Packing halls often pack on the floor and carry finished cartons away under the ceiling. The cartons are heavy, they come one after another, and there is no floor for a long ramp. Such halls need a carton lift with its own infeed and discharge conveyors. Cartons enter low at the front, leave high at the back, and stay upright throughout.

We build conveyor lines to order and expect to sell 40 lifts a year. We have the usual shop for this trade: machining, welding, sheet metal, assembly and electrical work. Our suppliers cover castings, mouldings, profiles, plastics, coatings and transmission parts.

The lift works indoors for two shifts a day, in dry air with cardboard dust. It is carried in through a goods door and put together on site. The packing station ends 3,378 mm before the tower's front, and the overhead line begins 3,855 mm behind that front. Both run at 20 m/min.

| Need | Target or limit |
|---|---|
| Carton | up to 450 x 430 x 260 mm, 50 kg |
| Flow | at least 800 cartons an hour |
| Carrying height | 835 mm in, 4,839 mm out |
| Ceiling, which may bear conveyors | 5,668 mm above the floor |
| Tower in plan, with drive and feet | 1.4 m wide, 1.95 m deep |
| Tilt of a carton while it rises | at most 1 degree, also with worn parts |
| Longest rigid piece | 3.6 m |
| Mass, empty | at most 1,600 kg |
| Supply | 380 V three-phase, motors 2.61 kW in all |
| Room temperature | 5 to 40 °C |
| Guarding | moving parts out of reach on all sides, to ISO 13857 |
| Works cost | about 20,000 euros |

---

**1. What the flow and the height ask**

800 cartons an hour is one every 4.5 s. At 20 m/min (333 mm/s) the carriers may be at most 1,499 mm apart. The rise is about 4 m.

- A single carriage would travel 8 m up and down in 4.5 s, or 1.8 m/s on average, with no time left to load. It loses.
- A belt inclined at 20 degrees needs 4.0 / tan 20° = 11 m of floor. It loses.
- An endless loop of platforms gives the flow at line speed. I take nine platforms, 1,295.4 mm apart: 333 / 1,295.4 x 3,600 = 925 an hour.

At most four loaded platforms rise at once: 4 x 50 x 9.81 = 1,962 N. The other load case is a jammed carton, which the drive must limit.

**2. Keeping the platform level, and folding it away**

Four endless chains share the same through shafts. A platform's trailing bar hangs on the outer pair and its leading bar on the inner pair. For the rise the pairs part by 38 links, 723.9 mm, so the platform stays level. On the return they run side by side and the platform hangs upright.

A rigid platform would need its full 724 mm on the return, where the folded one takes 281 between chain runs. That adds at least 443 to a depth of 1,720, and 2,163 mm is over the limit.

So the deck is a mat of 15 aluminium slats at 44.45 mm pitch, riveted to two bought strands that bend one way only. Free-running acetal wheels, 130 mm across, carry the strands round the four through shafts. Polyethylene strips support the longer of the loaded level runs, those of the inner chains at the entry and of the outer chains at the exit.

One tooth out of step tilts a platform by 19.05 / 724, or 1.5 degrees, which is too much. The sprockets on the through shafts are therefore keyed in phase, and the chains are a matched set.

**3. Chains that wear**

Each chain is ISO 606 12A-1 with 612 links. At 1% wear the two pins of a platform lie 7.2 mm further apart on the shared runs, but not on the rise. The strands are fixed to the leading bar and slide in slots of the trailing bar, from -1 to +8 mm. Without that float, one of the two runs would strain the mat.

The rear bottom shaft sits on slides that go down by 110 mm. This takes up 115 mm of chain, or 1%.

**4. Drive and jam load**

The head shaft carries 25-tooth sprockets, 152 mm on the pitch circle, and turns at 333 / 476 x 60 = 42 rpm. The payload asks 1,962 x 0.076 = 149 N m. With friction I estimate 186 N m, still to be tested. A 1.5 kW brake motor with a 34:1 reducer gives about 320 N m, and leaves 3 x 0.37 kW for the conveyors within the supply limit.

A reducer pushed straight onto the head shaft would save a chain, but leaves no place for a torque limiter between them. I put the reducer behind the tower with a 1:1 chain and a friction limiter set to 280 N m. The pull on the lift chains then stops at 280 / 0.076 = 3.7 kN, about an eighth of what one 12A-1 chain bears. A backstop holds the head shaft if the limiter slips.

The end bars are sized on that jam. At a trailing bar's slot the moment is 1,840 N x 109 mm = 201 N m. The slotted 60 x 10 section has 645 mm³, so 311 MPa, which calls for S355. A 50 mm bar would reach 420 MPa. The leading bar has no slots and stays 50 wide, waisted to 26 in the middle: 1,840 x 59 / 433 = 251 MPa.

Both sums share the jam evenly. Caught at one edge, 215 mm off the middle, a carton puts 3,680 x (399 + 215) / 798 = 2,831 N on one end of the trailing bar: 478 MPa. The leading bar's waist reaches 384. Both would bend, so they need a thicker section before release.

**5. A tower that passes the goods door**

A 5.5 m post breaks the 3.6 m limit. Each corner is therefore three folded angles, 110 x 210 x 4 mm and 2,088, 1,350 and 2,030 long. Welded ring frames join them. Their 12 mm corner angles are tapped, so all frame bolts there go in from outside. The two joint rings also hold the chain guides and the guards.

Angles 8 mm thick would add about 210 kg, more than half of the margin in mass, for posts that are hardly stressed.

**6. Getting cartons on and off**

A short metering belt releases one carton for each platform, on a signal from a sensor that sees every trailing bar. The belt lies 1 mm above the deck and the discharge rollers 5 mm below it, so a carton never meets a step up. Roller conveyors with 25 rollers at 100 mm pitch fill the distance to the plant's lines: 878 + 2,500 = 3,378 mm in front, 1,355 + 2,500 = 3,855 behind. The upper one rests on the tower and hangs from the ceiling.

**7. Keeping hands out**

- Sides and rear, within reach: 30 mm mesh needs 120 mm behind it, and the chains pass at 138.
- Low front: there is too little depth for mesh, so a clear 5 mm PET sheet closes it.
- Right side: a door with an interlock gives access to the lower shafts. Its switch doesn't lock: the stopping time must be measured, and a locking switch fitted if a hand can get there first.
- Floor: the rear base rail alone would leave 70 mm open, and the rear leg of each lower side plate 45 mm. Steel skirts close the rear and both sides down to 10 mm. On feet raised by 10 mm the slot is 20 mm high and needs 120 mm behind it; even on worn chains the moving parts pass at 129. The foot plates and the front sheet stand 10 mm higher than the skirts. On raised feet the slot under them is 30 mm, which needs 850, so mortar must fill it under the plates, and a 10 mm flat bar screwed to the floor must narrow it to 20 under the sheet. The rear skirt is cut out closely round the flat trunking. The side skirts come off for tensioning the lift chains.
- The cartons' mouth, 335 mm high, stays open.
- Before release, the metering belt needs a closed tunnel, as long as the measured stopping time asks, with a light curtain at its entrance that stops lift and belt for anything but a carton. It will make jams slower to clear. The model doesn't have the tunnel and its light curtain yet.

**8. Making 40 a year**

- Frame, side plates, brackets and covers: laser-cut, and folded where needed. This volume pays for no press tools. Frame parts are powder-coated.
- Guard frames and stands: sawn tube, welded.
- Sprockets: C45, turned, teeth milled and hardened. Shafts: bright C45 bar, ground.
- Roller rails: an aluminium extrusion. Four lengths of 2.5 m a lift make 400 m a year, enough for a die.
- Chain guides and wear strips: HDPE, slotted. A guide grows by 2,040 x 0.00018 x 20 K = 7.3 mm from its fixed screw, and the slots allow 8. That covers the room's range if it is fitted at 20 to 25 °C.
- Chain hood: printed in PA12, because 40 a year don't pay for a mould.
- Bought: chains, strands, rollers, bearings, gearmotors, limiter, backstop, sensors, mesh. The three conveyor drives use the same type of gearmotor.

**9. Cables**

A terminal box on the right rear post takes the plug from the cabinet. One trunking climbs that post, and a flat one passes under the base to the infeed. Both keep power and signals apart. Nothing electrical rides on the platforms.

**10. Assembly and service**

1. Anchor and level the base frame; stand the left lower posts.
2. Lay two mats in the base, lower in the shafts and side plates, and close the right side.
3. Add joint ring, middle posts, second ring and chain guides.
4. Add the left upper posts, drive frame and head shaft, then the right upper posts and top ring.
5. Fit the terminal box, upright trunking and rear guards, then gearmotor, limiter and drive chain; lay and time the four lift chains; hang the platforms.
6. Push up the belt unit with its shield and anchor it. Fit the roller conveyors, the other guards and the door.

The head bearings come out sideways through notches in the rear posts. The shield comes off only with the belt unit pulled away.

**11. Check against the brief**

| Target | Verdict |
|---|---|
| 50 kg carton | to be tested at full load; missed in an off-centre jam: 478 of 355 MPa until the end bars are thickened |
| 800 an hour | met: 925 |
| 835 and 4,839 mm; ceiling | met; tower 5,500 high, hangers end at 5,668 |
| Plan | met: 1,220 x 1,720 of 1,400 x 1,950 mm, over stop button, feet and motor |
| Tilt | 0.6 degrees calculated at 1% wear; to be tested |
| Longest piece | met: 3,240 of 3,600 mm, the upright trunking |
| Mass | estimated 1,260 kg; to be weighed |
| Supply | met: 1.5 + 3 x 0.37 = 2.61 kW |
| 5 to 40 °C | guide growth allowed for; to be tested |
| Two shifts, cardboard dust | not shown: motors are IP55, but the life of chains, strands and slots in dust has to be worked out and tested |
| Guarding | missed at the cartons' mouth: a hand can reach moving parts there until the tunnel and light curtain of section 7 are built |
| Cost | not costed: parts and shop hours must be added up against the 20,000 euros; served by folded sheet, standard chain, bought rollers and one type of conveyor gearmotor |

Weak spots: on new chains an empty mat can sag by about 50 mm on the bottom run (estimate). That leaves 184 - 25 - 50 = 109 mm above the floor, against the trunking's 29. Everything depends on timing the chains correctly, so timing marks and a level check of each platform must still be added.

design.py (build123d, millimetres) builds the pieces and their assembly, and ends with product, the parts list, where each made piece names the folder of its shop programs. Its other words: bodies: what moves as one, the first standing still; joins: how the copies of a body hold; joints: a tree, each at 0 in the pose drawn; stops: copies that meet at the end of a range; loops: pins that close a linkage; couples: gears, screws, belts and cables; cables: drawn only; order: each copy with the way it comes from, and how far; show: about six seconds of the product at work; stands: false if it is held, hung or bolted down; mounted: what a wall, door or bench holds; carries: the load of its use; yearly: how many are made in a year; spec: the ratings, loads, sizes and flows of such a product; drives: what moves each axis; tools: tool points with their payload. Part 1 of 5:

FILE: design.py
"""Continuous carton lift with a Z path: tower, four chains, nine slat platforms, infeed and discharge.

X runs across the front, Y along the flow of cartons, Z up. The origin is on the floor, in the middle of the tower's front.
"""

import cmath
import math
from collections import defaultdict
from itertools import pairwise

from build123d import *


# ---------------------------------------------------------------- sizes

# Duty
PAYLOAD, LINE_SPEED = 50, 333  # kg on each platform; mm a second
SHOW_STEPS, APPROACH = 60, 2500
TENSION_STEP = 27  # the chains are tensioned with the gap between two mats at the take-up
LEVEL_SWING = 20000

# Tower
WIDTH, DEPTH, HEIGHT = 1090, 1460, 5500
HALF = WIDTH / 2
JOINT_1, JOINT_2 = 2120, 3470  # where the three modules meet
POST_FRONT, POST_SIDE, POST_T, POST_R = 110, 210, 4, 5
PLATE_T, BLOCK_T = 8, 12
CORNER_FRONT, CORNER_SIDE, CORNER_R = 100, 130, 20  # angles inside the posts, tapped one diameter deep
FRONT_COLUMNS, SIDE_COLUMNS = (40, 90), (60, 110)
FOOT, FOOT_OUT, FOOT_Z = 200, 50, 20  # the feet are levelled on their anchors by 10 each way
FOOT_TOP = FOOT_Z + BLOCK_T
ANCHORS, ANCHOR_L = ((-24, -24), (122, 122)), 60
SHEET_T, CHANNEL_FLANGE, FLANGE_BOLT, TALL_CHANNEL, LOW_CHANNEL = 3, 40, 23, 160, 80
FRONT_SPAN = WIDTH - 2 * (POST_T + CORNER_FRONT)
SIDE_SPAN = DEPTH - 2 * (POST_T + CORNER_SIDE)
BASE_RING_Z, BASE_SIDE_Z, TOP_RING_Z = 110, 225, HEIGHT - LOW_CHANNEL / 2  # the base's side members lie behind the lowest guard rails
LINTEL_L, LINTEL_Z = 1060, 1210
SIDE_PLATE_X = 478  # inner face
SIDE_PLATE_Y = (POST_T + BLOCK_T, DEPTH - POST_T - BLOCK_T)
# Corner angles: lower end, height, bolt rows above the lower end, bolt columns on the side leg
BASE_CORNER = (FOOT_TOP, 232, (52, 104, 208), SIDE_COLUMNS[:1])
ENTRY_CORNER = (585, 350, (40, 175, 310), SIDE_COLUMNS[:1])
SPLICE_1, SPLICE_2 = ((z - 120, 240, (24, 88, 152, 216), SIDE_COLUMNS) for z in (JOINT_1, JOINT_2))
HEAD_CORNER = (4715, 180, (25, 155), SIDE_COLUMNS)
TOP_CORNER = (HEIGHT - 100, 100, (50,), SIDE_COLUMNS)
CORNER_LEVELS = (BASE_CORNER, ENTRY_CORNER, SPLICE_1, SPLICE_2, HEAD_CORNER, TOP_CORNER)
HEAD_PLATE_Z = 4660
BEARING_WAY = (64, 160)  # in the rear posts, so that the head bearings and their shaft come out sideways
CORNERS = {"front left": (-1, 0), "front right": (1, 0), "rear left": (-1, 1), "rear right": (1, 1)}

# Guards. At the front only the cartons' mouth is open: the plant has to keep people away from it.
GUARD_FACE, GUARD_DEEP, GUARD_WALL, GUARD_GAP, GUARD_HOLE = 50, 30, 1.2, 5, 7
FRONT_PANEL, SIDE_PANEL = 866, 1120
SIDE_PANEL_Y = (DEPTH - SIDE_PANEL) / 2
SHORT_H, ENTRY_H, DOOR_H, BAY_H, TALL_H = 680, 945, 1235, 1340, 2020
FRONT_MID_RAIL, SIDE_MID_RAIL = BAY_H - GUARD_FACE / 2, TALL_H / 2
DOOR_Z = 190
SIDE_PANELS = ((DOOR_Z, DOOR_H), (JOINT_1 - GUARD_GAP - SHORT_H, SHORT_H), (JOINT_1 + GUARD_GAP, BAY_H), (JOINT_2 + GUARD_GAP, TALL_H))
FRONT_PANELS = ((JOINT_1 - GUARD_GAP - ENTRY_H, ENTRY_H), *SIDE_PANELS[2:])
REAR_PANELS = ((JOINT_1 - GUARD_GAP - TALL_H, TALL_H), SIDE_PANELS[2], (JOINT_2 + GUARD_GAP, SHORT_H))
MESH_PITCH, MESH_WIRE, MESH_INSET = 40, 3, 4
FINE_MESH = (30, 2.5)  # pitch and wire within reach at the sides and rear: ISO 13857 asks 120 behind it, and the chains pass at 138
SKIRT_Z, SKIRT_RIM, SKIRT_L = (10, 185), 25, 1154  # from foot to foot; with the feet at their highest 20 stays open above the floor
SKIRT_SCREW_Y, SKIRT_SCREW_Z = 180, (50, 145)  # SKIRT_SCREW_Y from each corner
REAR_SKIRT_TOP, REAR_SKIRT_SCREW_Z, REAR_SKIRT_SCREWS = 91, 83, (-400, 0, 400)
HINGE_Z, HINGE_H, HINGE_R, HINGE_LEAF, HINGE_OUT = (425, 1220), 90, 6, 5, 21
HINGE_AT = (HALF + HINGE_OUT, SIDE_PANEL_Y - HINGE_R - HINGE_LEAF)
HINGE_PITCH, HINGE_POST_SCREW, HINGE_RIVET = 66, 27, GUARD_DEEP / 2 - HINGE_OUT
DOOR_SWING = 182.3  # it folds back until its lower rail meets a bolt of the front post
LATCH_Z, LATCH_Y, LATCH_PITCH, LATCH_T = 810, 148, 60, 3  # LATCH_Y from the rear corner

# Lift chains, ISO 606 12A-1, and conveyor chains, 08B-1 and 06B-1: pitch, roller, inner width, plate height, plate, tooth width
CHAIN_12A = (19.05, 11.91, 12.57, 18, 2.4, 11.7)
CHAIN_08B = (12.7, 8.51, 7.75, 11.8, 1.6, 7.2)
CHAIN_06B = (9.525, 6.35, 5.72, 8.2, 1.3, 5.3)
PITCH = CHAIN_12A[0]
PLATFORMS, PLATFORM_LINKS, SPAN_LINKS = 9, 68, 38
LINKS = PLATFORMS * PLATFORM_LINKS
PLATFORM_PITCH, SPAN = PLATFORM_LINKS * PITCH, SPAN_LINKS * PITCH
LOADED, CHAIN_PLAY = 4, 1  # platforms between entry and head; the play in the pins from one platform to the next
CONNECTING_LINK = 264  # from the lowest platform's trailing pin; the four chains are closed side by side
SHAFT_TEETH, TURN_TEETH, DRIVE_TEETH, DRIVE_LINKS = 25, 19, 19, 78
SHAFT_R, TURN_R = (PITCH / 2 / math.sin(math.pi / z) for z in (SHAFT_TEETH, TURN_TEETH))
INNER_X, OUTER_X, DRIVE_X = 365, 415, 455  # chain planes
LOW_Z, LIFT = 809, 4010  # the chains' level at the entry, and the lift
HIGH_Z = LOW_Z + LIFT
FRONT_Y, RISE_Y, RETURN_Y = 30, 310, 1315  # upright runs of the outer chains
CORNER_CUT = 4 * (2 * SHAFT_R - SHAFT_TEETH * PITCH / 4) + 2 * (2 * TURN_R - TURN_TEETH * PITCH / 4)
BOTTOM_Z = HIGH_Z + RETURN_Y - FRONT_Y - (LINKS * PITCH + CORNER_CUT) / 2  # closes the loop
FIRST_PLATFORM_Z = 1010
# Wheel centres, as y + iz
ENTRY_SHAFT = complex(FRONT_Y + SHAFT_R, LOW_Z - SHAFT_R)
BOTTOM_SHAFT = complex(FRONT_Y + SHAFT_R, BOTTOM_Z + SHAFT_R)
TAKEUP_SHAFT = complex(RETURN_Y - SHAFT_R, BOTTOM_Z + SHAFT_R)
HEAD_SHAFT = complex(RETURN_Y - SHAFT_R, HIGH_Z - SHAFT_R)
LOWER_TURN, UPPER_TURN = complex(RISE_Y - TURN_R, LOW_Z + TURN_R), complex(RISE_Y + TURN_R, HIGH_Z - TURN_R)

# Shafts and sprockets
HEAD_D, HEAD_L, IDLER_D, IDLER_L = 45, 1076, 35, 928
KEYS = {45: (14, 9, 5.5, 3.8), 35: (10, 8, 5, 3.3), 20: (6, 6, 3.5, 2.8)}  # DIN 6885: width, height, depth in shaft and hub
HEAD_KEY, IDLER_KEY, SMALL_KEY, KEY_START = 125, 90, 50, 331
SHAFT_PLAY, SHAFT_LEAD, BORE_LEAD = 0.04, 0.5, 0.5
SPROCKET_L, HEAD_HUB, IDLER_HUB, TURN_HUB, SET_SCREW_AT = 40, 75, 60, 72, 21
FLANGE_UNITS = {45: (137, 105, 16, 18, 38, 52), 35: (117, 92, 14, 16, 34, 44)}  # UCF209, UCF207: square, bolts, hole, flange, housing, overall
BEARING_BORE, BEARING_D, BEARING_W, BEARING_SPLIT = 25, 52, 15, 33.6  # 6205-2RS with C3 clearance
HUB_BORE = BEARING_D - 0.02  # N7, because the outer ring turns under the load
STUB_SEAT = BEARING_BORE - 0.01  # g6: the inner rings stand still, and slide on between a shoulder and a clip
BEARING_SHOULDER, BEARING_SEAT = 3, -1.5  # the seat begins so far from the teeth's middle plane
STUB_D, STUB_NECK, STUB_THREAD, STUB_TAIL = 50, 32, 20, 30
BORE_CLIP, SHAFT_CLIP = (55, 46, 2, 2.15), (31, 23.9, 1.2, 1.3)  # DIN 472 52 and DIN 471 25: outside, inside, thickness, groove

# Mat wheels carry the platforms' strands round all four through shafts. Each runs free between a sprocket and a collar
WHEEL_D, WHEEL_W, WHEEL_HUB, WHEEL_PLAY, WHEEL_FLOAT = 130, 30, 70, 0.3, 0.5
COLLARS = {45: (70, 18), 35: (56, 16)}  # outside, width

# Take-up. New chains hold it 10 under its top; 110 lower it has taken up 115, or 1% of their length
TAKEUP_RANGE, SLIDE_T, SLIDE_W, SLIDE_ENDS, SLIDE_BOLT = (-110, 10), 12, 130, (-100, 130), 80
JACK_X, LUG_X, LUG_W, SLIDE_LUG_Z, FIXED_LUG_Z = 448, 430, 40, 110, 172
FRONT_LEG, REAR_LEG = (30, 185, 190), (1155, 1325, 45)  # of the lower side plates: from y, to y, lower end

# Platforms
SLATS, SLAT_PITCH, SLAT, SLAT_L = 15, 44.45, (42, 12, 1.2), 560
DECK = 25  # load face above the chain pins
END_REACH = (SPAN - SLATS * SLAT_PITCH) / 2  # from a chain pin to the first hinge
LINK_W, LINK_T, KNUCKLE, LINK_PIN, MAT_CURL = 20, 2.4, 8, 6, 40
LINK_LUG, SLAT_RIVET = (24, 22), 12  # a slat is riveted to the lug of a link, so far from each end
STRAND_X = (SLAT_L + LINK_W) / 2
BAR_W, BAR_T, BAR_OFFSET = 50, 10, 2  # in S355 an end bar bears a jam until the limiter slips
BAR_WAIST = (26, 500, 20)  # the leading bar's middle
TRAILING_BAR_W = 60  # wider toward its tail, to make up for its slots
MAT_FLOAT = (-1, 8)  # the strands slide freely in the trailing bar's greased slots, as worn chains draw the end bars apart on the shared runs
SHOULDER, SHOULDER_HEAD, SHOULDER_THREAD = (8, 6), (13, 3.1), 9  # DIN 923 M6 x 6: across and high; the thread's length
FLOAT_SLOT, FLOAT_RECESS, FLOAT_PLAY = 8.3, 13.6, 0.2  # widths for shoulder and head; the play under the head, so that it clamps nothing
RECESS_DEEP = BAR_T - SHOULDER[1] + FLOAT_PLAY
BAR_Z = DECK - BAR_T
BLOCK, BLOCK_R, BLOCK_GAP, BLOCK_SCREWS = (20, 44, 25), 6, 13, 24
PIN_HOLE, PIN_D, PIN_HEAD = 6.5, 5.94, 15  # the head's reach from the chain plane
PIN_CLIP = (9, 5.7, 0.7, 0.8)  # DIN 471 6: outside, inside, thickness, groove
BUSH_BORE, BUSH_D, BUSH_L, BUSH_FLANGE = 6, 8, 8, (12, 1)  # short and next to the chain, so that it follows the loaded bar's slope of 0.4 degrees
BUSH_X = BLOCK_GAP - BUSH_FLANGE[1] + BUSH_L / 2  # its middle, from the chain plane
CARTON, LOW_CARTON = (430, 450, 260), 150

# Chain guides and level tracks. One screw fixes each length of polyethylene; it grows along the slots of the others.
GUIDE_Z, GUIDE_L, GUIDE, GUIDE_GROOVE, GUIDE_BACK = 1230, 2230, (34, 40), (26, 20), 25
GUIDE_SCREWS, GUIDE_SLOT, GUIDE_FLARE = [95 + 510 * k for k in range(5)], 16, (32, 60)  # 20 K each way
TUBE, TUBE_WALL, TIE_WALL = 40, 2, 1.5
BRACKET_W, BRACKET_END, BRACKET_SCREW_X, BRACKET_PITCH = 60, 533, 518, 36
TRACK_L, TRACK_STRIP, TRACK_LEG, LOWER_TRACK_Y, UPPER_TRACK_Y = 580, (22, 15), 60, 630, 740
TRACK_SCREWS, TRACK_SLOT, TRACK_LEAD, TRACK_BOLT_Z = (-230, 0, 230), 4, 5, 38
TRACK_DROP = CHAIN_12A[3] / 2 + TRACK_STRIP[1]  # from the chain's level to its shelf

# Lift drive
MOTOR_BEAM_Z, HEAD_BEAM_Z = 4115, 4662
MOTOR_BASE_Y, MOTOR_BASE = 1450, (200, 50, 6, 8)  # web, flange, thickness, bend radius
GEAR_X, GEAR_HEIGHT, GEAR_SHAFT, GEAR_SHOULDER, GEAR_TIP = 331, 132, 35, 83, 153  # size K57
LIFT_PLUGS, SMALL_PLUG, PLUG = {"lift motor": (108, 25, -220), "brake": (108, -5, -220)}, (0, 86, -198), (22, 18)  # keyed sockets on the motors
GEAR_FOOT, GEAR_FOOT_MID, GEAR_BOLTS = (156, 166, 20), -35, 130
MOTOR_Y = MOTOR_BASE_Y + GEAR_HEIGHT
MOTOR_SHAFT = complex(MOTOR_Y, HEAD_SHAFT.imag - math.sqrt(((DRIVE_LINKS - DRIVE_TEETH) * PITCH / 2) ** 2 - (MOTOR_Y - HEAD_SHAFT.real) ** 2))
GEAR_FOOT_Z = MOTOR_SHAFT.imag + GEAR_FOOT_MID
JACK_LUG, JACK_LUG_GAP, JACK_PITCH, JACK_OUT = (150, 32), 30, 100, 14
GEAR_SLOT = 30  # takes up more than two links of the drive chain
CHAIN_NOTCH, BEAM_COPE = (4300, 4610, 44), (DRIVE_X - 24, 18)  # in the post and the head beam's lower flange: 13 clear of either run at any tension
COVER_T, COVER_X, COVER_Z, COVER_OUT, COVER_DEEP, COVER_EAR, COVER_SCREW_X = 1.5, 502, (4195, 4615), 205, 80, 38, 524
COVER_SCREWS = (COVER_Z[0] + 45, COVER_Z[1] - 45)
BACKSTOP_ARM, BACKSTOP_BOLTS, BACKSTOP_SCREW, LIMITER_SCREW = 92, 40, 48, -24
BACKSTOP_GAP, BACKSTOP_SLEEVE, BACKSTOP_SLOT = 1, (16, 10.5, 12), (4, 17)  # it rides on the shaft; the sleeves on its torque arm float in slots of the side plate
BACKSTOP_CORE = (80, 6, 34)  # its sprags between two ball bearings, which carry the housing on the race

# Metering belt
INFEED_Z = LOW_Z + DECK + 1
RAIL_X, RAIL_W = 355, 30
BELT_W, BELT_T, PULLEY_D, PULLEY_WALL, PULLEY_L, PULLEY_SHAFT, PULLEY_SHAFT_L = 600, 2, 89, 3, 570, 20, 776
V_GUIDE, V_GUIDE_X, V_GUIDE_WAY = (8, 5, 4.5), 291, (14, 9)  # K8 strips under the belt's edges run beside the pulleys' ends and track it
HUB_FLANGE, HUB_BOSS, HUB_L, HUB_INSET, HUB_SCREW, HUB_VENTS, VENT_D = 12, 40, 42, 17, 34, 60, 10  # the shafts carry no welds
PULLEY_Z, NOSE_Y, PULLEY_PITCH = INFEED_Z - BELT_T - PULLEY_D / 2, -110, 330
PULLEY_Y = [NOSE_Y - k * PULLEY_PITCH for k in range(3)]
BELT_RAIL_Y, BELT_RAIL_H, BELT_RAIL_TOP = (-875, -10), 130, INFEED_Z - BELT_T - SHEET_T
BELT_EDGE_GAP, BED_GAP = 4, 2  # beside the pulleys the rails' flanges reach to the belt, and shut fingers out of the nips
OVAL_UNIT = (113, 60, 90, 11, 25.5, 33)  # UCFL204: length, width, bolts, flange, housing, overall
BED_W, BED_FLANGE, BED_SCREWS, DECK_SCREW_X = 220, 30, 120, 337
BED_Y = [y - PULLEY_PITCH / 2 for y in PULLEY_Y[:2]]
TRANSFER_Y, TRANSFER_SCREWS = (-74, 35), (-58, -26)  # its edge is 4 from the belt, too near for a finger
TRANSFER_Z = BELT_RAIL_TOP - 2 * SHEET_T  # under the rails' flanges, so that a carton passes from belt to mat without dragging on it
TRANSFER_RIB, TRANSFER_RIB_Y = (630, 30), -15
TENSION_LUG, TENSION_GAP, TENSION_OUT = (22, 30), 18, 8.5
LEG_X, LEG_Z, BELT_LEG_TOP, BELT_LEG_Y, BELT_LEG_BOLT_Z = 332, 100, 740, (-770, -60), 720
TIE_Z, SIDE_TIE_Z, NUT_PLATE_T = (235, 420), 320, 8
SMALL_FLANGE, SMALL_BOLTS, SMALL_PILOT, SMALL_SHAFT_L = 120, 96, 60, 40  # 0.37 kW gearmotor
MOTOR_SLOT = 18  # takes up two links of either conveyor chain
FOOT_LUG, FOOT_LUG_T = 55, 4  # from a levelling foot to its floor anchor
SMALL_SPROCKET_L, SMALL_HUB, SMALL_SET_AT = 22, 38, 11.5
BELT_TEETH, BELT_LINKS, BELT_CHAIN_X, BELT_MOTOR_Y = 13, 78, 334, -400
BELT_MOTOR = complex(BELT_MOTOR_Y, PULLEY_Z - math.sqrt(((BELT_LINKS - BELT_TEETH) * CHAIN_08B[0] / 2) ** 2 - (NOSE_Y - BELT_MOTOR_Y) ** 2))
BELT_GUARD, BELT_GUARD_AT, BELT_GUARD_SCREWS, BELT_GUARD_WAY = (560, 350, 90), (-420, 521), 240, (-270, -160)
BELT_PLATE_Z = (SIDE_TIE_Z - 10, 696)
TAB, TAB_HOLE, TAB_BEAD = (62, 25), 52, 6

# Front shield: a clear sheet behind the belt's stand shuts off the chains' front run and its sprockets. Its folded edges close onto the posts
SHIELD_T, SHIELD_LAP, SHIELD_GAP, SHIELD_PASS = 5, 7, 1, 3  # its lap and gap at the posts; the gap round what passes through
SHIELD_X, SHIELD_Y = HALF - POST_FRONT + SHIELD_LAP, BELT_LEG_Y[1] + TUBE / 2
SHIELD_Z, SHIELD_ROWS = (20, 860), (140, 330, 520, 710)
SHIELD_SCREWS = [(side * (LEG_X - TUBE / 2 - TAB_HOLE), z) for side in (-1, 1) for z in SHIELD_ROWS]  # on the legs
SHIELD_STAYS = [(0, z + way * (TUBE / 2 + TAB_HOLE)) for z, way in zip(TIE_Z, (-1, 1))]  # on the cross ties
SHIELD_HOLE, SHIELD_SLEEVE, WIDE_WASHER = 12, (9, 6.6, SHIELD_T), (18, 6.4, 1.6)  # it is free to grow round its sleeves, under ISO 7093 washers
SHIELD_LEAD_Y = SHIELD_Y - 12  # two leads come down in front of it

# Roller conveyors. In a section y runs from its end at the tower, and z = 0 is the top of the rollers.
ROLLERS, ROLLER_PITCH, ROLLER_D, AXLE_D = 25, 100, 50, 12
SECTION_L = ROLLERS * ROLLER_PITCH
ROLLER_Y = [(k + 0.5) * ROLLER_PITCH for k in range(ROLLERS)]
RAIL_H, RAIL_TOP, RAIL_MID = 125, -12, RAIL_X - RAIL_W / 2
RAIL_BOTTOM, RAIL_WALL, RAIL_DECK = RAIL_TOP - RAIL_H, 3, 6
RAIL_TAPS = [125 + 250 * k for k in range(10)]  # M8, for guides, eyes and fence
TAP_OUT, TAP_RIB = 18, (11, 14)  # from the inner face; the rib under the deck begins there and is so deep
TAP_X = RAIL_X - RAIL_W + TAP_OUT
SPACER_Y, SPACER_Z, SPACER_D, SPACER_THREAD = (500, 1250, 2000), (-64, -104), 20, 20
RAIL_WEB, WEB_GAP = 2, 10  # two webs bear the spacers' bolts
ROLLER_END, ROLLER_HEAD, HEAD_PULLEY_D, RIB_BELT, RIB_BELT_X = 322, 268, 43, (7, 2), (299, 313)
DRIVE_ROLLER, ROLLER_TEETH, ROLLER_MOTOR_TEETH, ROLLER_CHAIN_X, ROLLER_MOTOR_Z = 16, 12, 22, 280, -257.9  # 66 links, 2.5 under the rollers' top
ROLLER_NECK, ROLLER_CAP = 26, (40, 30, 1.5)  # beside the sprocket; the groove round the pressed bearing
NIP_GAP, FINGER_BACK, AXLE_COLLAR = 3, (30, 2.5), AXLE_D + 5  # finger guards fill the room between the infeed's belt heads
HANGER_PLATE, HANGER_PLATE_X, HANGER_PLATE_BOLTS = (270, 215), 245, 180
ROLLER_GUARD, ROLLER_GUARD_Z, ROLLER_CHAIN_WAY = (260, 195, 96), -250, 96
HOOD_W, HOOD_TOP, HOOD_WALL, HOOD_FOOT, HOOD_SCREWS, HOOD_SLEEVE = 30, -19, 2.5, 8, 124, 9  # shuts in the infeed's chain up to above its nip
HOOD_ROOM = (16, 72, 51)  # inside: across the chain, along the foot, along the top
INFEED_Y, DISCHARGE_Y, DISCHARGE_Z = BELT_RAIL_Y[0] - 3, 1355, HIGH_Z + DECK - 5  # a carton steps down onto the discharge
STAND_Y, LEG_CAP, LEG_CAP_BOLTS = (125, 1400, 2400), (56, 110), 84
ROLLER_LEG_TOP = INFEED_Z + RAIL_BOTTOM - POST_T
STRETCHER, STRETCHER_T = (200, 60), 2
ROD_D, ROD_X, ROD_Z, ARM_D, ARM_L, GUIDE_POST_D, GUIDE_POST_TOP = 16, 260, 90, 12, 110, 20, 108
ROD_END_Y, BELT_POST_Y, POST_STUD, TOMMY_HOLE, TOMMY_Z, ROD_EDGE = -40, -160, 14, 6.2, 25, 2
ROD_FLARE, ROD_BEND_R = 10, 48  # each rod opens toward the cartons that come
INFEED_ROD, DISCHARGE_ROD = (2520, 470), (2420, 80)  # straight and flare; on the infeed the flare reaches past the fence's face
CROSS_CLAMP, CLAMP_OFFSET, ROD_CLAMP, CLAMP_PLAY = (30, (-20, 31), 26), 19, (32, 24, 45), 0.1  # they swivel on the post and slide on the rod
FENCE, FENCE_T, FENCE_Y, FENCE_STOP = (760, 200, 36), 2, 2125, -160
FENCE_WINDOW, FENCE_WINDOW_AT = (160, 20), 50  # the guide rod's tip lies behind it
EYE_TAPS, EYE_Z, EYE_FOOT, EYE_THREAD, EYE_BODY = (0, 1, 4), 48, TAP_OUT, 14, 18
HANGER_BAR, HANGER_BAR_L, HANGER_Y, HANGER_X, HANGER_L, HANGER_GAP, CEILING_PLATE = 50, 1530, (605, 2455), 735, 890, 60, 120
TRAY, TRAY_T, TRAY_R, TRAY_X, TRAY_Y = (335, 2340, 50), 1, 4, 532, 1325

# Electrics
BOX, BOX_Z, BOX_SCREWS = (90, 260, 115), 430, 200
DUCT, DUCT_X, DUCT_Z, DUCT_SCREWS = (28, 60), HALF - sum(FRONT_COLUMNS) / 2, (760, 4000), (1000, 1900, 3800)
BASE_DUCT, BASE_DUCT_X, BASE_DUCT_Y, BASE_DUCT_Z = (140, 18), -170, (-340, 1450), 11  # clear of the floor with the feet, and of the mats with the take-up, at their lowest
DUCT_HANGER, DUCT_HANGERS = (40, 20, 2), (POST_T + FLANGE_BOLT, DEPTH - POST_T - FLANGE_BOLT)
STOP_Z, STOP_SCREWS, STOP_STROKE = 4400, 50, 4
HAND_STOP_Z, ENTRY_STOP_Y, DOOR_STOP_X = 1080, 125, 530  # on the posts beside the entry and the door's latch
GLANDS, GLAND_H, BACK_GLAND = [(x, z) for z in (20, 45, 70, 95) for x in (-30, 0, 30)], 18, 24
SENSOR_D, SENSOR_L, SENSOR_PLUG, SENSOR_GAP = 18, 50, 10, 5
BAR_SENSOR_X, BAR_SENSOR, BAR_SENSOR_BOLTS = (INNER_X + OUTER_X) / 2, complex(130, 865), (22, 47)  # only trailing bars pass here; the chains lie 21 off
PULSE_RING, PULSE_VANES, PULSE_T, PULSE_Z = (96, 156), (4, 32), 10, 22  # ring and tips across; number and width of the vanes
TURN_SENSOR = LOWER_TURN + cmath.rect(66, math.radians(25))  # between two vanes the nearest steel is 31 off
OVERHANG_EYE = complex(165, 890)  # a carton's tail has passed it before its platform rises

SENSOR_RUN, SENSOR_CLIPS, CLIP_SCREW = 923, (520, 900, 1280), 16  # the two sensors' leads, along the side plate
EARTH_STUD, EARTH_X, EARTH_SPAN = 16, HALF - 30, 280

# Fasteners: across flats, head height, nut height
HEX = {6: (10, 4, 5.2), 8: (13, 5.3, 6.8), 10: (16, 6.4, 8.4), 12: (18, 7.5, 10.8), 14: (21, 8.8, 12.8), 16: (24, 10, 14.8), 18: (24, 0, 4), 20: (30, 12.5, 18)}
CLEAR = {4: 4.5, 6: 6.6, 8: 9, 10: 11, 12: 13.5, 14: 15.5, 16: 17.5}
ACCESS = {6: 13, 8: 20}  # in the near wall of a tube, for a head or nut that bears on the far one
SINK = {4: 8.96, 6: 13.44}  # ISO 10642
WASHER = {6: (12, 6.4, 1.6), 8: (16, 8.4, 1.6), 12: (24, 13, 2.5), 16: (30, 17, 3)}  # ISO 7089
WELD_NUT = {10: (17, 8, 1.5), 16: (24, 13, 2)}  # DIN 929: across flats, height, pitch
CLINCH_HOLE, RIVET_D, RIVET_HOLE, POWDER, DRILL_POINT = 8.7, 4.8, 4.9, 0.1, 0.3

X, Y, Z = Vector(1, 0, 0), Vector(0, 1, 0), Vector(0, 0, 1)
SIDES = (-1, 1)
UP = (Align.CENTER, Align.CENTER, Align.MIN)


# ---------------------------------------------------------------- chain paths


def pitch_radius(chain, teeth):
    return chain[0] / 2 / math.sin(math.pi / teeth)


class Loop:
    """A chain's path round its wheels (centre, teeth, 1 anticlockwise or -1), measured from where it leaves the first."""

    def __init__(self, chain, *wheels):
        self.chain, self.legs, self.length, self.phase = chain, [], 0, 0
        runs = []
        for (a, za, sa), (b, zb, sb) in pairwise((*wheels, wheels[0])):
            ra, rb = sa * pitch_radius(chain, za), sb * pitch_radius(chain, zb)
            straight = math.sqrt(abs(b - a) ** 2 - (rb - ra) ** 2)
            heading = (b - a) / complex(straight, rb - ra)
            runs.append((a - 1j * heading * ra, heading, straight, b, zb, sb))
        for (start, heading, straight, centre, teeth, sense), after in pairwise((*runs, runs[0])):
            rate = sense * math.tau / (teeth * chain[0])
            self.legs.append((self.length, start, heading, straight, centre, rate))
            self.length += straight + sense * cmath.phase(after[1] / heading) % math.tau / abs(rate)

    def at(self, s):
        """The point and the heading at s."""
        s %= self.length
        begin, start, heading, straight, centre, rate = next(leg for leg in reversed(self.legs) if leg[0] <= s)
        turn = cmath.rect(1, rate * max(s - begin - straight, 0))
        return centre + (start + heading * min(s - begin, straight) - centre) * turn, heading * turn

    def tooth_angle(self, centre):
        """The direction of one tooth of the wheel at this centre."""
        begin, _, _, straight, _, _ = min(self.legs, key=lambda leg: abs(leg[4] - centre))
        s = begin + straight
        s += (self.phase + self.chain[0] / 2 - s) % self.chain[0]
        return math.degrees(cmath.phase(self.at(s)[0] - centre))


OUTER, INNER = (
    Loop(CHAIN_12A, (ENTRY_SHAFT, SHAFT_TEETH, -1), (LOWER_TURN + offset, TURN_TEETH, 1), (UPPER_TURN + offset, TURN_TEETH, -1),
         (HEAD_SHAFT, SHAFT_TEETH, -1), (TAKEUP_SHAFT, SHAFT_TEETH, -1), (BOTTOM_SHAFT, SHAFT_TEETH, -1))
    for offset in (0, SPAN)
)
FIRST_PIN = OUTER.legs[1][0] + FIRST_PLATFORM_Z - LOWER_TURN.imag
OUTER.phase, INNER.phase = FIRST_PIN, FIRST_PIN + SPAN
OUTER.closing, INNER.closing = CONNECTING_LINK, CONNECTING_LINK - SPAN_LINKS
DRIVE_LOOP = Loop(CHAIN_12A, (MOTOR_SHAFT, DRIVE_TEETH, -1), (HEAD_SHAFT, DRIVE_TEETH, -1))
DRIVE_LOOP.phase = (DRIVE_LOOP.tooth_angle(HEAD_SHAFT) - OUTER.tooth_angle(HEAD_SHAFT)) / 360 * DRIVE_TEETH * PITCH
BELT_LOOP = Loop(CHAIN_08B, (BELT_MOTOR, BELT_TEETH, -1), (complex(NOSE_Y, PULLEY_Z), BELT_TEETH, -1))
ROLLER_MOTOR, ROLLER_DRIVEN = (complex(ROLLER_Y[DRIVE_ROLLER], z) for z in (ROLLER_MOTOR_Z, -ROLLER_D / 2))
ROLLER_LOOP = Loop(CHAIN_06B, (ROLLER_MOTOR, ROLLER_MOTOR_TEETH, -1), (ROLLER_DRIVEN, ROLLER_TEETH, -1))


def platform_points(s):
    """The trailing chain pin, the hinges and the leading chain pin of the platform whose trailing pin is at s."""
    s %= OUTER.length
    lengths = [END_REACH, *[SLAT_PITCH] * SLATS, END_REACH]
    if s < OUTER.legs[2][0]:  # carried level, from the entry to the end of the upper turn
        return [OUTER.at(s)[0] + sum(lengths[:k]) for k in range(len(lengths) + 1)]
    loop = OUTER if s < OUTER.legs[4][0] else INNER

    def lay(bow):
        points, along = [loop.at(s)[0]], s
        for k, length in enumerate(lengths, 1):
            along += length
            for _ in range(5):
                point, heading = loop.at(along)
                point += 1j * heading * bow * (k < len(lengths)) * math.sin(2 * cmath.phase(heading)) ** 2
                along += length - abs(point - points[-1])
            points.append(point)
        return points, along

    low, high = 0, 5  # on the mat wheels the links cut the corner, and the mat bows out by what they save
    for _ in range(20 if lay(low)[1] > s + SPAN + 1e-6 else 0):
        bow = (low + high) / 2
        low, high = (bow, high) if lay(bow)[1] > s + SPAN + 1e-6 else (low, bow)
    return lay(low)[0]


# ---------------------------------------------------------------- features that many pieces share


def holes(d, depth, way, points):
    """Holes in the piece being built, from each point along one way."""
    if points:
        with Locations(*[Plane(origin=point, z_dir=way) for point in points]):
            Cylinder(d / 2, depth, align=UP, mode=Mode.SUBTRACT)


def rounds(*steps, mode=Mode.ADD):
    """Cylinders on Z in the piece being built: diameter, from, to."""
    for d, z0, z1 in steps:
        with Locations((0, 0, z0)):
            Cylinder(d / 2, z1 - z0, align=UP, mode=mode)


def block(xs, ys, zs, mode=Mode.ADD):
    """A box between these limits in the piece being built."""
    with Locations((sum(xs) / 2, sum(ys) / 2, sum(zs) / 2)):
        Box(abs(xs[1] - xs[0]), abs(ys[1] - ys[0]), abs(zs[1] - zs[0]), mode=mode)


def nut_holes(seats, t):
    """Holes for M6 clinch nuts. A seat is the point where a nut lies on the sheet, and the way it stands."""
    for point, way in seats:
        holes(CLINCH_HOLE, t, -way, [point])


def sunk_slots(face, d, depth, fixed, sliding, travel):
    """A countersunk hole and countersunk slots in the piece being built, at these places along the face's X."""
    with Locations(face.location * Pos(fixed)):
        CounterSinkHole(CLEAR[d] / 2, SINK[d] / 2, depth, 90)
    for x in sliding:
        sunk_slot(face.location * Pos(x), d, depth, travel)


def sunk_slot(at, d, depth, travel):
    extrude(at * slot_section(travel, CLEAR[d]), -depth, mode=Mode.SUBTRACT)
    extrude(at * slot_section(travel, SINK[d]), (CLEAR[d] - SINK[d]) / 2, taper=45, mode=Mode.SUBTRACT)


def slot_section(travel, width):
    with BuildSketch() as section:
        SlotCenterToCenter(travel, width)
    return section.sketch


def both(size, middle=0):
    return middle - size / 2, middle + size / 2


def corner_at(sketch, *points):
    return [sketch.vertices().sort_by_distance((x, y, 0))[0] for x, y in points]


def angle_section(a, b, t, r, hand=1):
    """A folded angle: heel at the origin, leg a along hand * X, leg b along Y."""
    with BuildSketch() as section:
        Polygon(*[(0, 0), (hand * a, 0), (hand * a, t), (hand * t, t), (hand * t, b), (0, b)][::hand], align=None)
        fillet(corner_at(section, (hand * t, t)), r)
        fillet(corner_at(section, (0, 0)), r + t)
    return section.sketch


def channel_section(web, flange, t, r):
    """A folded channel: back on the X axis, flanges along Y."""
    with BuildSketch() as section:
        Rectangle(web, flange, align=(Align.CENTER, Align.MIN))
        with Locations((0, t)):
            Rectangle(web - 2 * t, flange, align=(Align.CENTER, Align.MIN), mode=Mode.SUBTRACT)
        fillet(corner_at(section, *[(x, t) for x in both(web - 2 * t)]), r)
        fillet(corner_at(section, *[(x, 0) for x in both(web)]), r + t)
    return section.sketch


def tube_section(w, h, wall, r=None):
    r = r or 2 * wall
    with BuildSketch() as section:
        RectangleRounded(w, h, r)
        RectangleRounded(w - 2 * wall, h - 2 * wall, r - wall, mode=Mode.SUBTRACT)
    return section.sketch


def half_section(points):
    """The (radius, z) outline of a turned piece."""
    with BuildSketch(Plane.XZ) as section:
        with BuildLine():
            Polyline(*points, close=True)
        make_face()
    return section.sketch


def flange(edge, out, up, length, height, t):
    """Folds a flange of this length onto the sheet being built. edge: the middle of its heel; the bend radius is t."""
    plane = Plane(origin=edge, x_dir=-out, z_dir=up.cross(out))
    extrude(plane * angle_section(2 * t + 1, height, t, t), length / 2, both=True)


def flat_plate(xs, ys, t, bores=(), r=0):
    """A plain plate; bores: diameter, x, y."""
    with BuildPart() as plate:
        block(xs, ys, (0, t))
        if r:
            fillet(plate.edges().filter_by(Axis.Z), r)
        for d, x, y in bores:
            holes(d, t, Z, [(x, y, 0)])
    return plate.part


def square_tube(length, size=TUBE, bores=(), vent=False, wall=TUBE_WALL):
    """Tube along Z; bores through one wall: diameter, z, side on X."""
    with BuildPart() as tube:
        extrude(tube_section(size, size, wall), length)
        for d, z, side in [(4, length / 4, -1)] if vent else bores:
            holes(d, wall, X * -side, [(side * size / 2, 0, z)])
    return tube.part


def ring(outside, inside, length):
    with BuildPart() as part:
        rounds((outside, 0, length))
        rounds((inside, 0, length), mode=Mode.SUBTRACT)
    return part.part


# ---------------------------------------------------------------- tower


def hand_of(corner):
    side, rear = CORNERS[corner]
    return side if rear else -side


def guard_screws(z, height):
    return z + GUARD_FACE / 2, z + height - GUARD_FACE / 2


def side_screws(corner, in_post):
    """The side guards' screws at a corner: those with a nut in the post, or those with one in the cross member behind it."""
    levels = [z for panel in SIDE_PANELS["right" in corner:] for z in guard_screws(*panel)]
    return [(SIDE_PANEL_Y + GUARD_FACE / 2, z) for z in levels if (BASE_SIDE_Z < z < SPLICE_1[0]) == in_post]


def post_nuts(corner, z0, z1):
    hand, side, front = hand_of(corner), side_screws(corner, True) + [(SKIRT_SCREW_Y, z) for z in SKIRT_SCREW_Z], []
    if corner == "front right":
        side += [(HINGE_AT[1] - HINGE_POST_SCREW, z) for hinge in HINGE_Z for z in both(HINGE_PITCH, hinge)]
    if corner == "rear right":
        side += [(LATCH_Y, z) for z in both(LATCH_PITCH, LATCH_Z)]
        front += [(HALF - DUCT_X, z) for z in DUCT_SCREWS] + [(HALF - COVER_SCREW_X, z) for z in COVER_SCREWS]
    return [((hand * POST_T, y, z - z0), X * hand) for y, z in side if z0 < z < z1] + [((hand * x, POST_T, z - z0), Y) for x, z in front if z0 < z < z1]


def post(corner, z0, z1):
    """One length of a corner post: heel on Z, front leg along X, side leg along Y."""
    hand, rear = hand_of(corner), CORNERS[corner][1]
    beams = (LINTEL_Z, MOTOR_BEAM_Z, HEAD_BEAM_Z) if rear else (LINTEL_Z,)
    rows = [(low + row, columns) for low, _, level_rows, columns in CORNER_LEVELS for row in level_rows]
    front = {CLEAR[12]: [(x, z) for z in (*beams, *[z for z, _ in rows]) for x in FRONT_COLUMNS]}
    side = {CLEAR[12]: [(y, z) for z, columns in rows for y in columns], CLEAR[8]: side_screws(corner, False)}
    if corner == "front left":
        side[CLEAR[6]] = [(ENTRY_STOP_Y, z) for z in both(STOP_SCREWS, HAND_STOP_Z)]
    if corner == "rear left":
        front[CLEAR[6]] = [(HALF - DUCT_X, z) for z in both(STOP_SCREWS, STOP_Z)]
    if corner == "rear right":
        front[CLEAR[6]] = [(HALF - DUCT_X, z) for z in both(BOX_SCREWS, BOX_Z)] + [(HALF - DOOR_STOP_X, z) for z in both(STOP_SCREWS, HAND_STOP_Z)]
        front[BACK_GLAND + 1] = [(HALF - DUCT_X, BOX_Z)]
    with BuildPart() as part:
        extrude(angle_section(POST_FRONT, POST_SIDE, POST_T, POST_R, hand), z1 - z0, dir=Z)
        for d, spots in front.items():
            holes(d, POST_T, Y, [(hand * x, 0, z - z0) for x, z in spots if z0 < z < z1])
        for d, spots in side.items():
            holes(d, POST_T, X * hand, [(0, y, z - z0) for y, z in spots if z0 < z < z1])
        nut_holes(post_nuts(corner, z0, z1), POST_T)
        if corner == "rear right" and z1 == HEIGHT:  # the drive chain's way
            low, high, deep = CHAIN_NOTCH
            with BuildSketch(Plane.XZ):
                with Locations((POST_FRONT, (low + high) / 2 - z0)):
                    RectangleRounded(2 * deep, high - low, 10)
            extrude(amount=-POST_T, mode=Mode.SUBTRACT)
        if rear and z1 == HEIGHT:
            with BuildSketch(Plane.YZ):
                with Locations((POST_SIDE, HEAD_SHAFT.imag - z0)):
                    RectangleRounded(2 * BEARING_WAY[0], BEARING_WAY[1], 10)
            extrude(amount=hand * POST_T, mode=Mode.SUBTRACT)
    return part.part


def make_lower_post_front_left():
    return post("front left", FOOT_TOP, JOINT_1)


def make_lower_post_front_right():
    return post("front right", FOOT_TOP, JOINT_1)


def make_lower_post_rear_left():
    return post("rear left", FOOT_TOP, JOINT_1)


def make_lower_post_rear_right():
    return post("rear right", FOOT_TOP, JOINT_1)


def make_middle_post():
    return post("front left", JOINT_1, JOINT_2)


def make_upper_post_front_left():
    return post("front left", JOINT_2, HEIGHT)


def make_upper_post_front_right():
    return post("front right", JOINT_2, HEIGHT)


def make_upper_post_rear_left():
    return post("rear left", JOINT_2, HEIGHT)


def make_upper_post_rear_right():
    return post("rear right", JOINT_2, HEIGHT)


def corner_taps(level, hand=1):
    """Where each M12 thread begins, and its way."""
    _, _, rows, columns = level
    return [((hand * (x - POST_T), 0, z), Y) for x in FRONT_COLUMNS for z in rows] + [((0, y - POST_T, z), X * hand) for y in columns for z in rows]


def corner_angle(level, hand=1, tapped=True):
    with BuildPart() as part:
        extrude(angle_section(CORNER_FRONT, CORNER_SIDE, BLOCK_T, CORNER_R, hand), level[1], dir=Z)
        for point, way in corner_taps(level, hand) if tapped else ():
            holes(12, BLOCK_T + 1, way, [point])
    return part.part


def make_base_corner_left():
    return corner_angle(BASE_CORNER)


def make_base_corner_right():
    return corner_angle(BASE_CORNER, -1)


def make_entry_corner():
    return corner_angle(ENTRY_CORNER)


def make_splice_corner():
    return corner_angle(SPLICE_1)


def make_head_corner():
    return corner_angle(HEAD_CORNER)


def make_top_corner():
    return corner_angle(TOP_CORNER)


def make_foot_plate():
    edges = (-FOOT_OUT, FOOT - FOOT_OUT)
    return flat_plate(edges, edges, BLOCK_T, [(CLEAR[16], x, y) for x, y in ANCHORS], r=8)


def cross_member(web, length, nuts=(), bolted=False, flange_holes=()):
    """A channel along Z, centred."""
    with BuildPart() as part:
        extrude(channel_section(web, CHANNEL_FLANGE, SHEET_T, SHEET_T), length / 2, both=True)
        nut_holes(nuts, SHEET_T)
        if bolted:
            holes(CLEAR[12], SHEET_T, Y, [(0, 0, side * (HALF - x)) for x in FRONT_COLUMNS for side in SIDES])
        holes(CLEAR[8], SHEET_T, X, [(side * (web - SHEET_T) / 2 - SHEET_T / 2, FLANGE_BOLT, z) for side, z in flange_holes])
    return part.part


def panel_nuts(panel, rows):
    return [((x, SHEET_T, z), Y) for x in rows for z in both(panel - GUARD_FACE)]


def flange_nuts(web, sides, from_back, stations):
    return [((side * (web / 2 - SHEET_T), from_back, z), X * -side) for side in sides for z in stations]


JOINT_ROWS, TOP_ROW = both(GUARD_FACE + 2 * GUARD_GAP), guard_screws(*SIDE_PANELS[-1])[1] - TOP_RING_Z
BRACKET_STATIONS = [y - DEPTH / 2 for rise in (RISE_Y, RISE_Y + SPAN) for y in both(BRACKET_PITCH, rise)]
MEMBER_NUTS = {
    "Joint front member": panel_nuts(FRONT_PANEL, JOINT_ROWS),
    "Joint side member": panel_nuts(SIDE_PANEL, JOINT_ROWS) + flange_nuts(TALL_CHANNEL, SIDES, HALF - POST_T - BRACKET_SCREW_X, BRACKET_STATIONS),
    "End front member": panel_nuts(FRONT_PANEL, [TOP_ROW]) + flange_nuts(LOW_CHANNEL, [-1], FLANGE_BOLT, both(2 * BASE_DUCT_X))
                        + [((REAR_SKIRT_SCREW_Z - BASE_RING_Z, SHEET_T, x), Y) for x in REAR_SKIRT_SCREWS],
    "End side member": panel_nuts(SIDE_PANEL, both(2 * TOP_ROW)),
    "Lintel": panel_nuts(FRONT_PANEL, [guard_screws(*FRONT_PANELS[0])[0] - LINTEL_Z]),
}


def make_joint_front_member():
    return cross_member(TALL_CHANNEL, FRONT_SPAN, MEMBER_NUTS["Joint front member"])


def make_joint_side_member():
    return cross_member(TALL_CHANNEL, SIDE_SPAN, MEMBER_NUTS["Joint side member"])


def make_end_front_member():
    return cross_member(LOW_CHANNEL, FRONT_SPAN, MEMBER_NUTS["End front member"])


def make_end_side_member():
    return cross_member(LOW_CHANNEL, SIDE_SPAN, MEMBER_NUTS["End side member"])


def make_lintel():
    return cross_member(LOW_CHANNEL, LINTEL_L, MEMBER_NUTS["Lintel"], bolted=True)


def make_head_beam():
    start, left = BEAM_COPE
    with BuildPart() as part:
        add(cross_member(LOW_CHANNEL, LINTEL_L, bolted=True, flange_holes=[(1, z) for z in both(2 * RAIL_MID)]))
        block((-LOW_CHANNEL / 2, 0), (left, CHANNEL_FLANGE), (start, LINTEL_L / 2), mode=Mode.SUBTRACT)  # the drive chain's way
    return part.part


def make_chain_skirt():
    """Its back lies on two posts, and its rims point outward along Y; X is the tower's Z."""
    with BuildPart() as part:
        extrude(channel_section(SKIRT_Z[1] - SKIRT_Z[0], SKIRT_RIM, COVER_T, COVER_T), SKIRT_L / 2, both=True)
        holes(CLEAR[6], COVER_T, Y, [(z - sum(SKIRT_Z) / 2, 0, y) for z in SKIRT_SCREW_Z for y in both(DEPTH - 2 * SKIRT_SCREW_Y)])
    return part.part


def make_rear_skirt():
    """Its face toward the base rail lies on y = 0; X and Z are the tower's. It clears the feet and the flat trunking."""
    through, over_feet = (0, SHEET_T), FOOT_TOP + SHIELD_PASS
    with BuildPart() as part:
        block(both(FRONT_PANEL), through, (over_feet, REAR_SKIRT_TOP))
        block(both(2 * (HALF + FOOT_OUT - FOOT - SHIELD_PASS)), through, (SKIRT_Z[0], over_feet))
        block(both(BASE_DUCT[0] + 2 * SHIELD_PASS, BASE_DUCT_X), through, (SKIRT_Z[0], BASE_DUCT_Z + BASE_DUCT[1] + SHIELD_PASS), mode=Mode.SUBTRACT)
        holes(CLEAR[6], SHEET_T, Y, [(x, 0, REAR_SKIRT_SCREW_Z) for x in REAR_SKIRT_SCREWS])
    return part.part


def bolt_square(centre, shaft):
    return [centre + complex(y, z) for y in both(FLANGE_UNITS[shaft][1]) for z in both(FLANGE_UNITS[shaft][1])]


def track_bolts(y, level):
    return [complex(y + offset, level - TRACK_DROP - TRACK_BOLT_Z) for offset in TRACK_SCREWS[::2]]


def plate_holes(d, centres, t=PLATE_T):
    holes(d, t, Z, [(c.real, c.imag, 0) for c in centres])


def make_lower_side_plate():
    """Its X and Y are the tower's Y and Z."""
    (front, rear), low, top = SIDE_PLATE_Y, ENTRY_CORNER[0] + 50, sum(ENTRY_CORNER[:2])
    legs = [point for y0, y1, z in (FRONT_LEG, REAR_LEG) for point in ((y0, low), (y0, z), (y1, z), (y1, low))]
    with BuildPart() as part:
        with BuildSketch() as outline:
            Polygon((front, low), *legs, (rear, low), (rear, top), (front, top), align=None)
            fillet(corner_at(outline, *legs), 12)
            with Locations(*[(TAKEUP_SHAFT.real, z) for z in both(2 * SLIDE_BOLT, TAKEUP_SHAFT.imag + sum(TAKEUP_RANGE) / 2)]):
                SlotCenterToCenter(TAKEUP_RANGE[1] - TAKEUP_RANGE[0], 12.4, rotation=90, mode=Mode.SUBTRACT)
        extrude(amount=PLATE_T)
        plate_holes(CLEAR[12], bolt_square(ENTRY_SHAFT, IDLER_D) + bolt_square(BOTTOM_SHAFT, IDLER_D))
        plate_holes(STUB_THREAD + 0.3, [LOWER_TURN, LOWER_TURN + SPAN])
        plate_holes(8, track_bolts(LOWER_TRACK_Y, LOW_Z) + [BAR_SENSOR + 1j * z for z in BAR_SENSOR_BOLTS])
        plate_holes(6, [complex(y, SENSOR_RUN - CLIP_SCREW) for y in SENSOR_CLIPS])
        plate_holes(SENSOR_D, [TURN_SENSOR])
        plate_holes(SENSOR_D + 0.5, [OVERHANG_EYE])
    return part.part


BACKSTOP_PINS = [HEAD_SHAFT + complex(-BACKSTOP_ARM, z) for z in both(BACKSTOP_BOLTS)]

def make_head_side_plate():
    (front, rear), step, top = SIDE_PLATE_Y, HEAD_CORNER[0], sum(HEAD_CORNER[:2])
    notch = rear - CHANNEL_FLANGE - 10
    with BuildPart() as part:
        with BuildSketch() as outline:
            Polygon((front, step), (front + 55, HEAD_PLATE_Z), (notch, HEAD_PLATE_Z), (notch, step), (rear, step), (rear, top), (front, top), align=None)
            fillet(corner_at(outline, (notch, step), (notch, HEAD_PLATE_Z)), 8)
            with Locations(*[(c.real, c.imag) for c in BACKSTOP_PINS]):
                SlotCenterToCenter(*BACKSTOP_SLOT, mode=Mode.SUBTRACT)
        extrude(amount=PLATE_T)
        plate_holes(HEAD_D + 10, [HEAD_SHAFT])
        plate_holes(CLEAR[14], bolt_square(HEAD_SHAFT, HEAD_D))
        plate_holes(STUB_THREAD + 0.3, [UPPER_TURN, UPPER_TURN + SPAN])
        plate_holes(8, track_bolts(UPPER_TRACK_Y, HIGH_Z))
    return part.part


# ---------------------------------------------------------------- guards


def stile(length):
    with BuildPart() as part:
        extrude(tube_section(GUARD_FACE, GUARD_DEEP, GUARD_WALL), length)
        for d, side in ((ACCESS[6], -1), (GUARD_HOLE, 1)):
            holes(d, GUARD_WALL, Y * -side, [(0, side * GUARD_DEEP / 2, z) for z in guard_screws(0, length)])
    return part.part


def make_short_stile():
    return stile(SHORT_H)


def make_entry_stile():
    return stile(ENTRY_H)


def make_base_stile():
    return stile(DOOR_H)


def make_bay_stile():
    return stile(BAY_H)


def make_tall_stile():
    return stile(TALL_H)


def make_hinge_stile():
    with BuildPart() as part:
        extrude(tube_section(GUARD_FACE, GUARD_DEEP, GUARD_WALL), DOOR_H)
        holes(RIVET_HOLE + 2 * POWDER, GUARD_WALL, X, [(-GUARD_FACE / 2, 0, z - DOOR_Z) for hinge in HINGE_Z for z in both(HINGE_PITCH, hinge)])
    return part.part


def make_latch_stile():
    with BuildPart() as part:
        extrude(tube_section(GUARD_FACE, GUARD_DEEP, GUARD_WALL), DOOR_H)
        holes(RIVET_HOLE + 2 * POWDER, GUARD_WALL, Y, [(0, -GUARD_DEEP / 2, z - DOOR_Z) for z in both(LATCH_PITCH, LATCH_Z)])
    return part.part


def guard_rail(panel):
    with BuildPart() as part:
        extrude(tube_section(GUARD_FACE, GUARD_DEEP, GUARD_WALL), panel - 2 * GUARD_FACE)
        holes(4, GUARD_WALL, Y, [(0, -GUARD_DEEP / 2, 60)])  # weld vent
    return part.part


def make_front_guard_rail():
    return guard_rail(FRONT_PANEL)


def make_side_guard_rail():
    return guard_rail(SIDE_PANEL)


def make_mesh(width, height, pitch=MESH_PITCH, wire=MESH_WIRE):
    """Welded mesh, sheared to the opening."""
    counts = round(width / pitch), round(height / pitch)
    steps = [(size - wire) / count for size, count in zip((width, height), counts)]
    opening = Wire.make_rect(steps[0] - wire, steps[1] - wire)
    wires = Face(Wire.make_rect(width, height), [at * opening for at in GridLocations(*steps, *counts)])
    return Solid.extrude(wires, Z * wire)


def make_fine_mesh(width, height):
    return make_mesh(width, height, *FINE_MESH)


def make_hinge_post_leaf():
    """The pin lies on Z, raised from the post on two lugs."""
    with BuildPart() as part:
        block((-HINGE_OUT, HINGE_LEAF - HINGE_OUT), (-HINGE_POST_SCREW - 10, 4), both(HINGE_H))
        for zs in ((-20, -10), (10, 20)):
            block((HINGE_LEAF - HINGE_OUT, 0), both(8), zs)
            rounds((2 * HINGE_R - 0.6, *zs))
        rounds((5.9, -10, 10))
        holes(CLEAR[6], HINGE_LEAF, X, [(-HINGE_OUT, -HINGE_POST_SCREW, z) for z in both(HINGE_PITCH)])
    return part.part


def make_hinge_door_leaf():
    knuckle = both(19.6)
    with BuildPart() as part:
        block(both(24, HINGE_RIVET), (HINGE_R, HINGE_R + HINGE_LEAF), both(HINGE_H))
        block(both(8), (0, HINGE_R), knuckle)
        rounds((2 * HINGE_R - 0.6, *knuckle))
        rounds((6.1, *knuckle), mode=Mode.SUBTRACT)
        holes(RIVET_HOLE, HINGE_LEAF, Y, [(HINGE_RIVET, HINGE_R, z) for z in both(HINGE_PITCH)])
    return part.part


def make_door_switch():
    with BuildPart() as part:
        block(both(30), both(90), (0, 26))
        fillet(part.edges().filter_by(Axis.Z), 3)
        block(both(5), both(18), (8, 26), mode=Mode.SUBTRACT)
        holes(CLEAR[6], 26, Z, [(0, y, 0) for y in both(LATCH_PITCH)])
    return part.part


def make_door_key():
    """The switch's tongue, on a plate with a finger grip."""
    reach = SIDE_PANEL_Y + GUARD_FACE / 2 - LATCH_Y
    with BuildPart() as part:
        block((-18, 18), both(80), (0, LATCH_T))
        block((18, reach + 1.5), both(16), (0, LATCH_T))
        block(both(3, reach), both(16), (-20, 0))
        block((-18, -15), both(80), (LATCH_T, 16))
        holes(RIVET_HOLE, LATCH_T, Z, [(0, y, 0) for y in both(LATCH_PITCH)])
    return part.part


# ---------------------------------------------------------------- sprockets, shafts and bearings


def tip_radius(chain, teeth):
    return round(2 * pitch_radius(chain, teeth) + chain[0] / 2) / 2


def gap_form(chain, teeth):
    """ISO 606: the radii of seat and flank, half the seat's angle, and the flank's angle."""
    pitch, roller = chain[:2]
    flank = 0.12 * roller * (teeth + 2)
    return 0.505 * roller + 0.05, flank, math.radians(70 - 45 / teeth), 0.47 * pitch / flank


def tooth_gaps(chain, teeth):
    """The gaps of a sprocket, with a tooth on X."""
    pitch, (seat, flank, half, sweep) = chain[0], gap_form(chain, teeth)
    root = (-seat * math.cos(half), seat * math.sin(half))
    with BuildSketch() as gap:
        with BuildLine():
            side = JernArc(root, (math.sin(half), math.cos(half)), flank, math.degrees(sweep))
            mirror(side, Plane.XZ)
            ThreePointArc(root, (-seat, 0), (root[0], -root[1]))
            tip = side @ 1
            Polyline(tip, (pitch / 2, 0), (tip.X, -tip.Y))
        make_face()
    with BuildSketch() as gaps:
        with PolarLocations(pitch_radius(chain, teeth), teeth, start_angle=180 / teeth):
            add(gap.sketch)
    return gaps.sketch


def sprocket_outline(chain, teeth, hub, length):
    """The blank from its flat face to the hub's end; z = 0 is the teeth's middle plane."""
    tip, half, relief, run = tip_radius(chain, teeth), chain[5] / 2, round(chain[0] / 12, 1), round(chain[0] / 3)
    end = length - half
    return [(tip - run, -half), (tip, relief - half), (tip, half - relief), (tip - run, half), (hub / 2 + 1, half), (hub / 2, half + 1),
            (hub / 2, end - 1), (hub / 2 - 1, end)]


def bore_outline(d, z0, z1, lead=BORE_LEAD):
    return [(d / 2 + lead, z1), (d / 2, z1 - lead), (d / 2, z0 + lead), (d / 2 + lead, z0)]


def hub_keyway(bore, zs):
    width, _, _, deep = KEYS[bore]
    block((0, bore / 2 + deep), both(width), zs, mode=Mode.SUBTRACT)


def keyed_sprocket(chain, teeth, bore, hub, length, screw, screw_at):
    outline = sprocket_outline(chain, teeth, hub, length)
    ends = outline[0][1], outline[-1][1]
    with BuildPart() as part:
        revolve(half_section(outline + bore_outline(bore, *ends)), Axis.Z)
        extrude(tooth_gaps(chain, teeth), chain[5], both=True, mode=Mode.SUBTRACT)
        hub_keyway(bore, ends)
        holes(screw, hub / 2, Y, [(0, 0, screw_at)])
    return part.part


HEAD_SPROCKET = (CHAIN_12A, SHAFT_TEETH, HEAD_D, HEAD_HUB, SPROCKET_L, 8, SET_SCREW_AT)
IDLER_SPROCKET = (CHAIN_12A, SHAFT_TEETH, IDLER_D, IDLER_HUB, SPROCKET_L, 8, SET_SCREW_AT)
DRIVE_SPROCKET = (CHAIN_12A, DRIVE_TEETH, HEAD_D, HEAD_HUB, SPROCKET_L, 8, SET_SCREW_AT)
BELT_SPROCKET = (CHAIN_08B, BELT_TEETH, PULLEY_SHAFT, SMALL_HUB, SMALL_SPROCKET_L, 6, SMALL_SET_AT)
ROLLER_SPROCKET = (CHAIN_06B, ROLLER_MOTOR_TEETH, PULLEY_SHAFT, SMALL_HUB, SMALL_SPROCKET_L, 6, SMALL_SET_AT)


def make_head_sprocket():
    return keyed_sprocket(*HEAD_SPROCKET)


def make_idler_sprocket():
    return keyed_sprocket(*IDLER_SPROCKET)


def make_drive_sprocket():
    return keyed_sprocket(*DRIVE_SPROCKET)


def make_belt_sprocket():
    return keyed_sprocket(*BELT_SPROCKET)


def make_roller_sprocket():
    return keyed_sprocket(*ROLLER_SPROCKET)


def make_turning_sprocket():
    """Seat for two 6205 bearings between a shoulder and a DIN 472 clip."""
    outline = sprocket_outline(CHAIN_12A, TURN_TEETH, TURN_HUB, SPROCKET_L)
    face, end, r, clip = outline[0][1], outline[-1][1], HUB_BORE / 2, BEARING_SEAT + 2 * BEARING_W
    with BuildPart() as part:
        revolve(half_section(outline + [(r + BORE_LEAD, end), (r, end - BORE_LEAD), (r, BEARING_SEAT), (r - BEARING_SHOULDER, BEARING_SEAT), (r - BEARING_SHOULDER, face)]), Axis.Z)
        rounds((BORE_CLIP[0], clip, clip + BORE_CLIP[3]), mode=Mode.SUBTRACT)
        extrude(tooth_gaps(CHAIN_12A, TURN_TEETH), CHAIN_12A[5], both=True, mode=Mode.SUBTRACT)
    return part.part
